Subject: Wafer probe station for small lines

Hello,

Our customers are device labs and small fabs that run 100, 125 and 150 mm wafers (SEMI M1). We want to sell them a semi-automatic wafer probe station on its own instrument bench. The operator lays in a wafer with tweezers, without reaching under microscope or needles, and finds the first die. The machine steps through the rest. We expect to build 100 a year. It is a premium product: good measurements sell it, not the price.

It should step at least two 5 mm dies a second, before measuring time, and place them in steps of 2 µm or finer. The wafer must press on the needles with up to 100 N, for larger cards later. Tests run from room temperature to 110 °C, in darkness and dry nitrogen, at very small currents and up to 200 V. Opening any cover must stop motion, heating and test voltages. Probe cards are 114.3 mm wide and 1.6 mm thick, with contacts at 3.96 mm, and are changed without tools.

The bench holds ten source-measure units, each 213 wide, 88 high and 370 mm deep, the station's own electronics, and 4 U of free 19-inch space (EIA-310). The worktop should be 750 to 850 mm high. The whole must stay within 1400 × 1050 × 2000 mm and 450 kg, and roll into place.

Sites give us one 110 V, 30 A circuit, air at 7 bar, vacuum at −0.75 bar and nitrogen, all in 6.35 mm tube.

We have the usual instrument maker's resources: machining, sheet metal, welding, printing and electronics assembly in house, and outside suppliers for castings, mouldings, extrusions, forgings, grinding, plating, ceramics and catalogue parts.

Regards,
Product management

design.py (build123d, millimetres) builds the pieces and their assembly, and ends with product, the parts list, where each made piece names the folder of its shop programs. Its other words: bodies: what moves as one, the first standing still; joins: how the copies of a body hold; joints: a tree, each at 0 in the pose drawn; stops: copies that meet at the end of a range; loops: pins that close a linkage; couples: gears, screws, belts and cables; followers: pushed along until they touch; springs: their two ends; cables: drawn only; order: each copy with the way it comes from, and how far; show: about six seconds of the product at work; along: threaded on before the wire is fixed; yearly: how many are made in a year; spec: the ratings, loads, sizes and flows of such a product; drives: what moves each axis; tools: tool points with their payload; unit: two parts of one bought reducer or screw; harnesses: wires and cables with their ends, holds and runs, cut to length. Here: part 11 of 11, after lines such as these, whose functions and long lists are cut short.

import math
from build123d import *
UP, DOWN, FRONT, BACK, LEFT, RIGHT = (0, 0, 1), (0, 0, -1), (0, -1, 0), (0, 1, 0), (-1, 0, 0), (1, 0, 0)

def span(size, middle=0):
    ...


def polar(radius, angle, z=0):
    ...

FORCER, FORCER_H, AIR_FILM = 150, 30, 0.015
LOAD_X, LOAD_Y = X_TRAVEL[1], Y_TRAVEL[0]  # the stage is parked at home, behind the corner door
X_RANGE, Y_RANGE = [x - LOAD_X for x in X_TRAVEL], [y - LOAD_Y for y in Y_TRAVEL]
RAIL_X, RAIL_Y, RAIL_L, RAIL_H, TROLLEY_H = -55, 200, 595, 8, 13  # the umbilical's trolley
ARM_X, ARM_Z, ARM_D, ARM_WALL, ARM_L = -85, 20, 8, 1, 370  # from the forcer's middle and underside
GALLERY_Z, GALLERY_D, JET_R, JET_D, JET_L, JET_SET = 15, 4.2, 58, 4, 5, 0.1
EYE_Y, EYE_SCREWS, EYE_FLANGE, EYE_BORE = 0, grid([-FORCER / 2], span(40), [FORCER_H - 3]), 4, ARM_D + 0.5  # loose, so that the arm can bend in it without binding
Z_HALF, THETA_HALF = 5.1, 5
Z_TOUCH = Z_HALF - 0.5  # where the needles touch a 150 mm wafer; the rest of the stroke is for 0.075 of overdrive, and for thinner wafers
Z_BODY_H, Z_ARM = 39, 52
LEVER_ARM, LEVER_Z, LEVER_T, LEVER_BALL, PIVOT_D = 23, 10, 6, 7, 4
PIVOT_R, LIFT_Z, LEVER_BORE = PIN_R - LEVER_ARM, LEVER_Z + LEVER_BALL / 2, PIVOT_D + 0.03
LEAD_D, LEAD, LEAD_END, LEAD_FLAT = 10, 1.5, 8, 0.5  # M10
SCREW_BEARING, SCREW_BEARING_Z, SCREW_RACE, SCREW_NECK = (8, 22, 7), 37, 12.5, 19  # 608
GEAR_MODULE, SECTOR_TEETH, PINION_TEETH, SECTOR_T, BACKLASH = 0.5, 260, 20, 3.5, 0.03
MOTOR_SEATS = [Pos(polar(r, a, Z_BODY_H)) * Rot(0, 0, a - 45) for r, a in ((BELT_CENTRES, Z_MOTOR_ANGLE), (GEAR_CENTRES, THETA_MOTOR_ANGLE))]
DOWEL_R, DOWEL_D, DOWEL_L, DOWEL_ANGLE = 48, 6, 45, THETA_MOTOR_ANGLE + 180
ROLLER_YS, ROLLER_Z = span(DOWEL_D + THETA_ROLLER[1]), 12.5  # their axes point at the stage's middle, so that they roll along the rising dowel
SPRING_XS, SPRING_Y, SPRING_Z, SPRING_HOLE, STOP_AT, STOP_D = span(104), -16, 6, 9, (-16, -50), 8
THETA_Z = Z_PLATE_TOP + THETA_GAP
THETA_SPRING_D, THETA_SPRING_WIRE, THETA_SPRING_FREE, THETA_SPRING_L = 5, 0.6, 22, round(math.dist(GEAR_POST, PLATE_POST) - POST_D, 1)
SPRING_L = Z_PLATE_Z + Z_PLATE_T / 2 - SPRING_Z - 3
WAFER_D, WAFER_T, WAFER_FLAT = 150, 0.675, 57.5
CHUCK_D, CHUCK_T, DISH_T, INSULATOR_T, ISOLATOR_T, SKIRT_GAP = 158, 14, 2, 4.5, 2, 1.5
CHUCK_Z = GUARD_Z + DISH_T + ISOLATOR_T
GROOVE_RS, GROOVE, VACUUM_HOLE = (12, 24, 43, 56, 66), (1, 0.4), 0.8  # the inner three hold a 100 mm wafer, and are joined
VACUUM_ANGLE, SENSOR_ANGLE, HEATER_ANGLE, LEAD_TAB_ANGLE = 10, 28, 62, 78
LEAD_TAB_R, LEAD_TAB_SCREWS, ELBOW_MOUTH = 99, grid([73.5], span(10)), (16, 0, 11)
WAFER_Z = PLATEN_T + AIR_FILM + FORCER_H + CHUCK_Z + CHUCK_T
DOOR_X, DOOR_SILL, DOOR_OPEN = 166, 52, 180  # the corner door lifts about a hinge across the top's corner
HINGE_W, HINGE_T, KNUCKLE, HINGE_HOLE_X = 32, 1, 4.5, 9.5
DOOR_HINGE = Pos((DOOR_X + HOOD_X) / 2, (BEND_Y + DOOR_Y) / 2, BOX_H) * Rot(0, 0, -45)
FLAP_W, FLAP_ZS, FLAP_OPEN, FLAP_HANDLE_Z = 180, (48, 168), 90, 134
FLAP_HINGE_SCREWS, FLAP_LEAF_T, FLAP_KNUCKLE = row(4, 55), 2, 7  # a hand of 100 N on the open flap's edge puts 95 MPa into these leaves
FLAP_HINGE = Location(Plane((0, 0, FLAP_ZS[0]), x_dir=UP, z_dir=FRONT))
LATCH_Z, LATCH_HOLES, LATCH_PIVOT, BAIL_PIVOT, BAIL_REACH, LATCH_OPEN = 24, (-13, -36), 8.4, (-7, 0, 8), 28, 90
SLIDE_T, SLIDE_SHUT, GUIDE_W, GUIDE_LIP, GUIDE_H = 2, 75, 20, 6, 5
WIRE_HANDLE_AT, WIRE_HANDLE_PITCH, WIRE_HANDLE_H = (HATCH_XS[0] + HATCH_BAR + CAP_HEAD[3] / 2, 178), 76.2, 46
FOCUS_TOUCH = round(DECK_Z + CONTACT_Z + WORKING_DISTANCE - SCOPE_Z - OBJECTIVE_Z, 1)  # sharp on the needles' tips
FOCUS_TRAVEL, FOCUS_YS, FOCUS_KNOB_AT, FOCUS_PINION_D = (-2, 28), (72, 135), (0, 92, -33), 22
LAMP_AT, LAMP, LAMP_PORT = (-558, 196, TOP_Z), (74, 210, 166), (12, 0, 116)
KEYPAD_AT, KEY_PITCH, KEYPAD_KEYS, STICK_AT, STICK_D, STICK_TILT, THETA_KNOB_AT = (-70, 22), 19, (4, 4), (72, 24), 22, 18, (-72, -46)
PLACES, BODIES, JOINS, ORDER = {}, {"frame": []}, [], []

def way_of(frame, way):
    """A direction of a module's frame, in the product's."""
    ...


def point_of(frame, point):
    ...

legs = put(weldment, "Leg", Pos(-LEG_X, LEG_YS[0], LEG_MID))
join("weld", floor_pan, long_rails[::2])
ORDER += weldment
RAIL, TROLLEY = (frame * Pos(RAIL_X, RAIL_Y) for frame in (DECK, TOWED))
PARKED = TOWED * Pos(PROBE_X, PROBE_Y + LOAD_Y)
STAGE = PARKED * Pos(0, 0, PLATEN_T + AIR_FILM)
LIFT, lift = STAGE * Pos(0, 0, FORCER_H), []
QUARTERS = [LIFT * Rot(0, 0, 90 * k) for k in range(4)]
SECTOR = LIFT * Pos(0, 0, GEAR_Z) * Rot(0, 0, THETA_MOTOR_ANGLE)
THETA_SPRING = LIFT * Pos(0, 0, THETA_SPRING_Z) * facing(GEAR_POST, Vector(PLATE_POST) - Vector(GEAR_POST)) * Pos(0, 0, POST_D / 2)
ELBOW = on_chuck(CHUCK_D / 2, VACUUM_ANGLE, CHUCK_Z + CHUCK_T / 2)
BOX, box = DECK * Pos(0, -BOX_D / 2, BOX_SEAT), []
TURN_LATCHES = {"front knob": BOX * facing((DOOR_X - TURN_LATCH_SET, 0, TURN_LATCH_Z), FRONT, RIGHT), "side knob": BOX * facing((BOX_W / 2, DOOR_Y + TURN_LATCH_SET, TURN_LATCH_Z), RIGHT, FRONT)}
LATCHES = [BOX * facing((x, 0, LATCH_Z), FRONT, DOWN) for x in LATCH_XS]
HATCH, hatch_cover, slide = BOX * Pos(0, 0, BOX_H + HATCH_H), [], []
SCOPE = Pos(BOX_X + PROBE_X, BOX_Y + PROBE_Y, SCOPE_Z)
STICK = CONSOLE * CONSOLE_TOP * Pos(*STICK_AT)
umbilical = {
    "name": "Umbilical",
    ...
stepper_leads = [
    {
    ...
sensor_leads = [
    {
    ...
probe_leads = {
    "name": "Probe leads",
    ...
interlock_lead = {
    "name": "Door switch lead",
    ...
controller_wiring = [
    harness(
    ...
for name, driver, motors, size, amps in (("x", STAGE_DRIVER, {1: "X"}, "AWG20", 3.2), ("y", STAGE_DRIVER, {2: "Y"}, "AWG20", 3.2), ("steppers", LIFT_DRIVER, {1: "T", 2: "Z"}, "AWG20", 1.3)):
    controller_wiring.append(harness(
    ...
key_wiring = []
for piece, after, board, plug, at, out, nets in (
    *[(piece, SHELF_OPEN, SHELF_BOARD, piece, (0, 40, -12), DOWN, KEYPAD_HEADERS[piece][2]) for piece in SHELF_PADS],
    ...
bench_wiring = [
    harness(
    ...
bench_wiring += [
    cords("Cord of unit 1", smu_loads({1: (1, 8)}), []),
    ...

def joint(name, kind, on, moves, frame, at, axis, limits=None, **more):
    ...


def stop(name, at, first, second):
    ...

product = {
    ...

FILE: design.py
    "bodies": BODIES,
    "joins": JOINS,
    "joints": [
        joint("x axis", "slide", "frame", "trolley", TROLLEY, (0, 0, RAIL_H), RIGHT, X_RANGE),  # the forcer floats and is driven in X and Y alike, and only tows the trolley
        joint("y axis", "slide", "trolley", "forcer", STAGE, (ARM_X, EYE_Y, ARM_Z - AIR_FILM), BACK, Y_RANGE),
        joint("z axis", "slide", "forcer", "piston", LIFT, (0, 0, LIFT_Z), DOWN, span(2 * Z_HALF)),  # the levers have equal arms: the chuck rises as far as the piston sinks
        joint("chuck lift", "slide", "forcer", "z plate", LIFT, (0, 0, Z_BODY_H), UP, span(2 * Z_HALF)),
        joint("theta axis", "hinge", "z plate", "chuck", LIFT, (0, 0, THETA_Z), UP, span(2 * THETA_HALF)),
        *[joint(f"lever {k + 1}", "hinge", "forcer", f"lever {k + 1}", at, (PIVOT_R, 0, LEVER_Z), FRONT, span(28)) for k, at in enumerate(QUARTERS)],
        joint("lead screw", "hinge", "forcer", "lead screw", LIFT, (0, 0, SCREW_BEARING_Z), UP),
        joint("z rotor", "hinge", "forcer", "z rotor", LIFT * MOTOR_SEATS[0], (0, 0, 0), UP),
        joint("theta gear", "hinge", "forcer", "theta gear", SECTOR, (0, 0, 0), UP),
        joint("theta rotor", "hinge", "forcer", "theta rotor", LIFT * MOTOR_SEATS[1], (0, 0, 0), UP),
        joint("door", "hinge", "frame", "door", BOX * DOOR_HINGE, (0, 0, KNUCKLE / 2), FRONT, (0, DOOR_OPEN), after=dict.fromkeys(TURN_LATCHES, 90), holds_by="hand"),
        joint("flap", "hinge", "frame", "flap", BOX * FLAP_HINGE, (0, 0, FLAP_KNUCKLE / 2), FRONT, (0, FLAP_OPEN), holds_by="hand"),  # two magnetic catches keep it shut
        joint("hatch", "slide", "frame", "hatch", HATCH, (*WIRE_HANDLE_AT, 0), RIGHT, (0, SLIDE_SHUT)),
        *[joint(name, "hinge", "frame", name, at, (0, 0, 8), UP, (0, 90), holds_by=[f"Turn latch base-{k + 1}", f"Turn latch lever-{k + 1}"]) for k, (name, at) in enumerate(TURN_LATCHES.items())],
        *[joint(f"latch {k + 1}", "hinge", "frame", f"latch {k + 1}", at, (0, 0, LATCH_PIVOT), BACK, (0, LATCH_OPEN), holds_by="hand") for k, at in enumerate(LATCHES)],  # shut, they stay past centre
        *[joint(f"bail {k + 1}", "hinge", f"latch {k + 1}", f"bail {k + 1}", at, BAIL_PIVOT, FRONT, (-1, 90)) for k, at in enumerate(LATCHES)],
        joint("focus", "slide", "frame", "microscope", SCOPE, (0, FOCUS_YS[0], -30), UP, FOCUS_TRAVEL, holds_by=["Focus block-1", "Focus slide-1"]),
        joint("focus knobs", "hinge", "frame", "focus knobs", SCOPE, FOCUS_KNOB_AT, LEFT),
        joint("joystick", "ball", "frame", "joystick", STICK, (0, 0, 0), UP, span(2 * STICK_TILT), holds_by=["Joystick base-1", "Joystick stick-1"]),  # it keeps no setting: its own spring centres it
    ],
    "stops": [
        *[stop("x axis", at, "Forcer-1", f"Short cushion-{k + 1}") for k, at in enumerate(X_RANGE)],
        *[stop("y axis", at, "Forcer-1", f"Long cushion-{k + 1}") for k, at in enumerate(Y_RANGE)],
        stop("z axis", -Z_HALF, "Lead nut-1", "Lead screw-1"),
        stop("z axis", Z_HALF, "Piston-1", "Forcer-1"),
        stop("chuck lift", -Z_HALF, "Stop rod-1", "Forcer-1"),
        stop("chuck lift", Z_HALF, "Stop rod-1", "Z body-1"),
        stop("door", 0, "Door skin-1", "Front trap-1"),
        stop("door", DOOR_OPEN, "Door skin-1", "Door buffer-1"),
        stop("flap", 0, "Flap-1", "Flap frame-1"),
        stop("flap", FLAP_OPEN, "Flap hinge moving leaf-1", "Flap hinge fixed leaf-1"),
        stop("hatch", 0, BODIES["hatch"][-1], "Hatch frame-1"),
        stop("hatch", SLIDE_SHUT, "Hatch slide-1", "Hatch cover-1"),
        *[stop(name, at, f"Turn latch lever-{k + 1}", f"Turn latch base-{k + 1}") for k, name in enumerate(TURN_LATCHES) for at in (0, 90)],
        *[stop(f"latch {k}", LATCH_OPEN, f"Latch lever-{k}", "Hood-1") for k in (1, 2)],
        *[stop("focus", at, "Focus slide-1", "Focus block-1") for at in FOCUS_TRAVEL],
    ],
    "loops": [
        {"between": ["theta gear", "chuck"], "type": "slot", "at": point_of(SECTOR, (-DOWEL_R, 0, ROLLER_Z)), "axis": way_of(SECTOR, RIGHT), "along": UP},
    ],
    "followers": [
        *[{"joint": f"lever {k}", "between": [f"Lift lever-{k}", "Piston-1"], "toward": -1} for k in (1, 2, 3, 4)],
        {"joint": "chuck lift", "between": ["Lift cup-1", "Lift lever-1"], "toward": -1},
        *[{"joint": f"bail {k}", "between": [f"Latch bail-{k}", f"Latch hook-{k}"], "toward": -1} for k in (1, 2)],
    ],
    "couples": [
        {"follows": "lead screw", "drive": "z axis", "ratio": 360 / LEAD, "between": ["Lead screw-1", "Lead nut-1"]},
        {"follows": "z rotor", "drive": "lead screw", "between": ["Motor pulley-1", "Screw pulley-1"], "belt": "Z belt-1"},
        {"follows": "theta rotor", "drive": "theta gear", "ratio": -SECTOR_TEETH / PINION_TEETH, "between": ["Theta pinion-1", "Theta gear-1"]},
        {"follows": "focus knobs", "drive": "focus", "ratio": 360 / (math.pi * FOCUS_PINION_D), "between": ["Focus knobs-1", "Focus slide-1"], "unit": True},
    ],
    "springs": [
        *[{"copy": f"Z spring-{k + 1}", "from": ["forcer", point_of(LIFT, (x, SPRING_Y, SPRING_Z + 1.5))], "to": ["z plate", point_of(LIFT, (x, SPRING_Y, SPRING_Z + 1.5 + SPRING_L))]} for k, x in enumerate(SPRING_XS)],
        {"copy": "Theta spring-1", "from": ["theta gear", point_of(THETA_SPRING, (0, 0, 0))], "to": ["chuck", point_of(THETA_SPRING, (0, 0, THETA_SPRING_L))]},
    ],
    "drives": [
        {"joint": "x axis", "by": ["Platen-1", "Motor coil-1"], "rated": 53, "peak": 71, "speed": 250},
        {"joint": "y axis", "by": ["Platen-1", "Motor coil-3"], "rated": 53, "peak": 71, "speed": 250},
        {"joint": "z axis", "by": ["Stepper caps-1", "Stepper shaft-1"], "rated": 280, "peak": 450, "speed": 10},  # 0.13 N m through 2 : 1 and an M10 screw of 26% efficiency, which locks itself
        {"joint": "theta axis", "by": ["Stepper caps-2", "Stepper shaft-2"], "rated": 1.5, "peak": 2.5, "speed": 20},  # 0.13 N m through 13 : 1
    ],
    "tools": [{"on": "Chuck-1", "at": point_of(PARKED, (0, 0, WAFER_Z)), "payload_kg": 11.3}],
    # Supplies: 110 V mains comes in at the 32 A inlet, and passes the two-pole 30 A main breaker on 6 mm2 to two power strips, each with a 15 A breaker; each unit has a cord to one of them.
    # At full load the prober and its accessories draw 11.6 A, and the ten source-measure units 11 A.
    # Controller: inlet, fuse, stop button and breaker, then 24 V 14.6 A for the driver boards and 24 V 2.2 A for the processor board.
    # That board feeds the fans, the vacuum valve, the switches and the sensors, and makes 5 V for itself and, by the console and shelf cables, for the two keypad boards.
    # Driver board 1 drives the X and Y coils (3.2 A a phase at most), board 2 the theta and Z steppers (1.3 A): rear sockets, stage lines, service plate, umbilical, forcer board.
    # The four home sensors (24 V, 10 mA each) reach the processor board by the umbilical and the signal lines, in screened cables.
    # The heat controller feeds the chuck's heater (48 V 5.2 A) and reads its Pt100 on four wires: stage and signal lines, service plate, umbilical, lead tab.
    # The thermal fuse on the heater lies in series with its foil, behind the controller's own cut-out.
    # Measuring: each unit's high goes to one needle; all ten lows are linked, and joined to the chuck, so that current returns by any other needle or by the substrate.
    # The door, flap, hatch and hatch cover switches (24 V), in series, hold two relays on the processor board: one enables the instruments' outputs, the other the heat controller's.
    # The same loop and the air pressure switch lie in the chain that enables all four drives, with no program between. The service key bridges the loop for the drives alone.
    # The stop button in the controller's front breaks both its mains wires: that cuts the drives' supply and drops both relays, and with them heater and needle voltages, whatever the service key does.
    # Earth: the inlet's stud, mains panel, frame, base casting and dark box are bonded in a chain; the controller has a stud of its own.
    "cables": [
        {"d": 13, "finish": "stainless steel", "through": [["frame", point_of(Pos(LAMP_AT) * Pos(LAMP_PORT), (0, -24, 0)), [0, -1, 0]], ["frame", [-522, 92, 885], [0.3, -0.5, -1]], ["frame", [-440, 68, 816], [1, 0, 0]], ["frame", [-352, 100, 925], [0.42, 0.3, 1]], ["frame", [-290, 158, 1085], [0.35, 0.45, 1]], ["frame", [-258, 260, 1152], [0.1, 1, 0.12]], ["frame", [-250, 375, 1150], [0.1, 1, 0]], ["microscope", point_of(SCOPE, (-70, 0, -82)), [1, 0, 0]]]},  # light guide
    ],
    "harnesses": [umbilical, *stepper_leads, *sensor_leads, probe_leads, interlock_lead, *controller_wiring, *key_wiring, *bench_wiring],
    "order": ORDER,
    "show": [
        {"move": {"front knob": 90, "side knob": 90}, "seconds": 0.4},
        {"move": {"door": 150, "flap": FLAP_OPEN}, "seconds": 1},
        {"move": {"theta axis": THETA_HALF, "joystick.tilt": 15}, "seconds": 0.4},
        {"move": {"x axis": -40 - LOAD_X, "y axis": 50 - LOAD_Y, "theta axis": 0, "focus": 10}, "seconds": 1.4},
        {"move": {"z axis": Z_TOUCH, "focus": FOCUS_TOUCH, "joystick.tilt": 0}, "seconds": 0.6},
        {"move": {"z axis": Z_TOUCH - 1}, "seconds": 0.2},
        {"move": {"x axis": -LOAD_X, "y axis": -LOAD_Y}, "seconds": 0.4},
        {"move": {"z axis": Z_TOUCH, "door": 0, "flap": 0, "hatch": SLIDE_SHUT}, "seconds": 1},
        {"move": {"front knob": 0, "side knob": 0}, "seconds": 0.3},
    ],
    "spec": {
        "size": [1230, 940, 1810],
        "grams": 350000,
        "volts": 110,
        "watts": 2200,
        "bar": 5.9,
        "wafer": WAFER_D,
        "range_c": [20, 130],
        "hot": {"Chuck heater-1": 130},
        "flows": [
            {"of": "air", "bar": 5.9, "in": point_of(PLACES["Air fitting"][0], (0, 0, 14)), "out": point_of(PLACES["Air jet"][3], (0, 0, JET_L + 1)), "bore": 1.5},  # as far as the furthest jet
            {"of": "vacuum", "bar": 0.75, "in": point_of(LIFT, polar(GROOVE_RS[2], VACUUM_ANGLE, CHUCK_Z + CHUCK_T - 1)), "out": point_of(ELBOW, (ELBOW_MOUTH[0] - 2, 0, ELBOW_MOUTH[2])), "bore": 0.6},
        ],
        "work": [{"drive": "z axis", "by": "motor", "out": "chuck lift", "travel": 2 * Z_HALF, "newtons": 111, "rated": 280}],
        "mates": [["Chuck-1", "wafer chuck 150", point_of(PARKED, (0, 0, WAFER_Z)), UP], ["Controller front-1", "rack 19"]],
    },
}
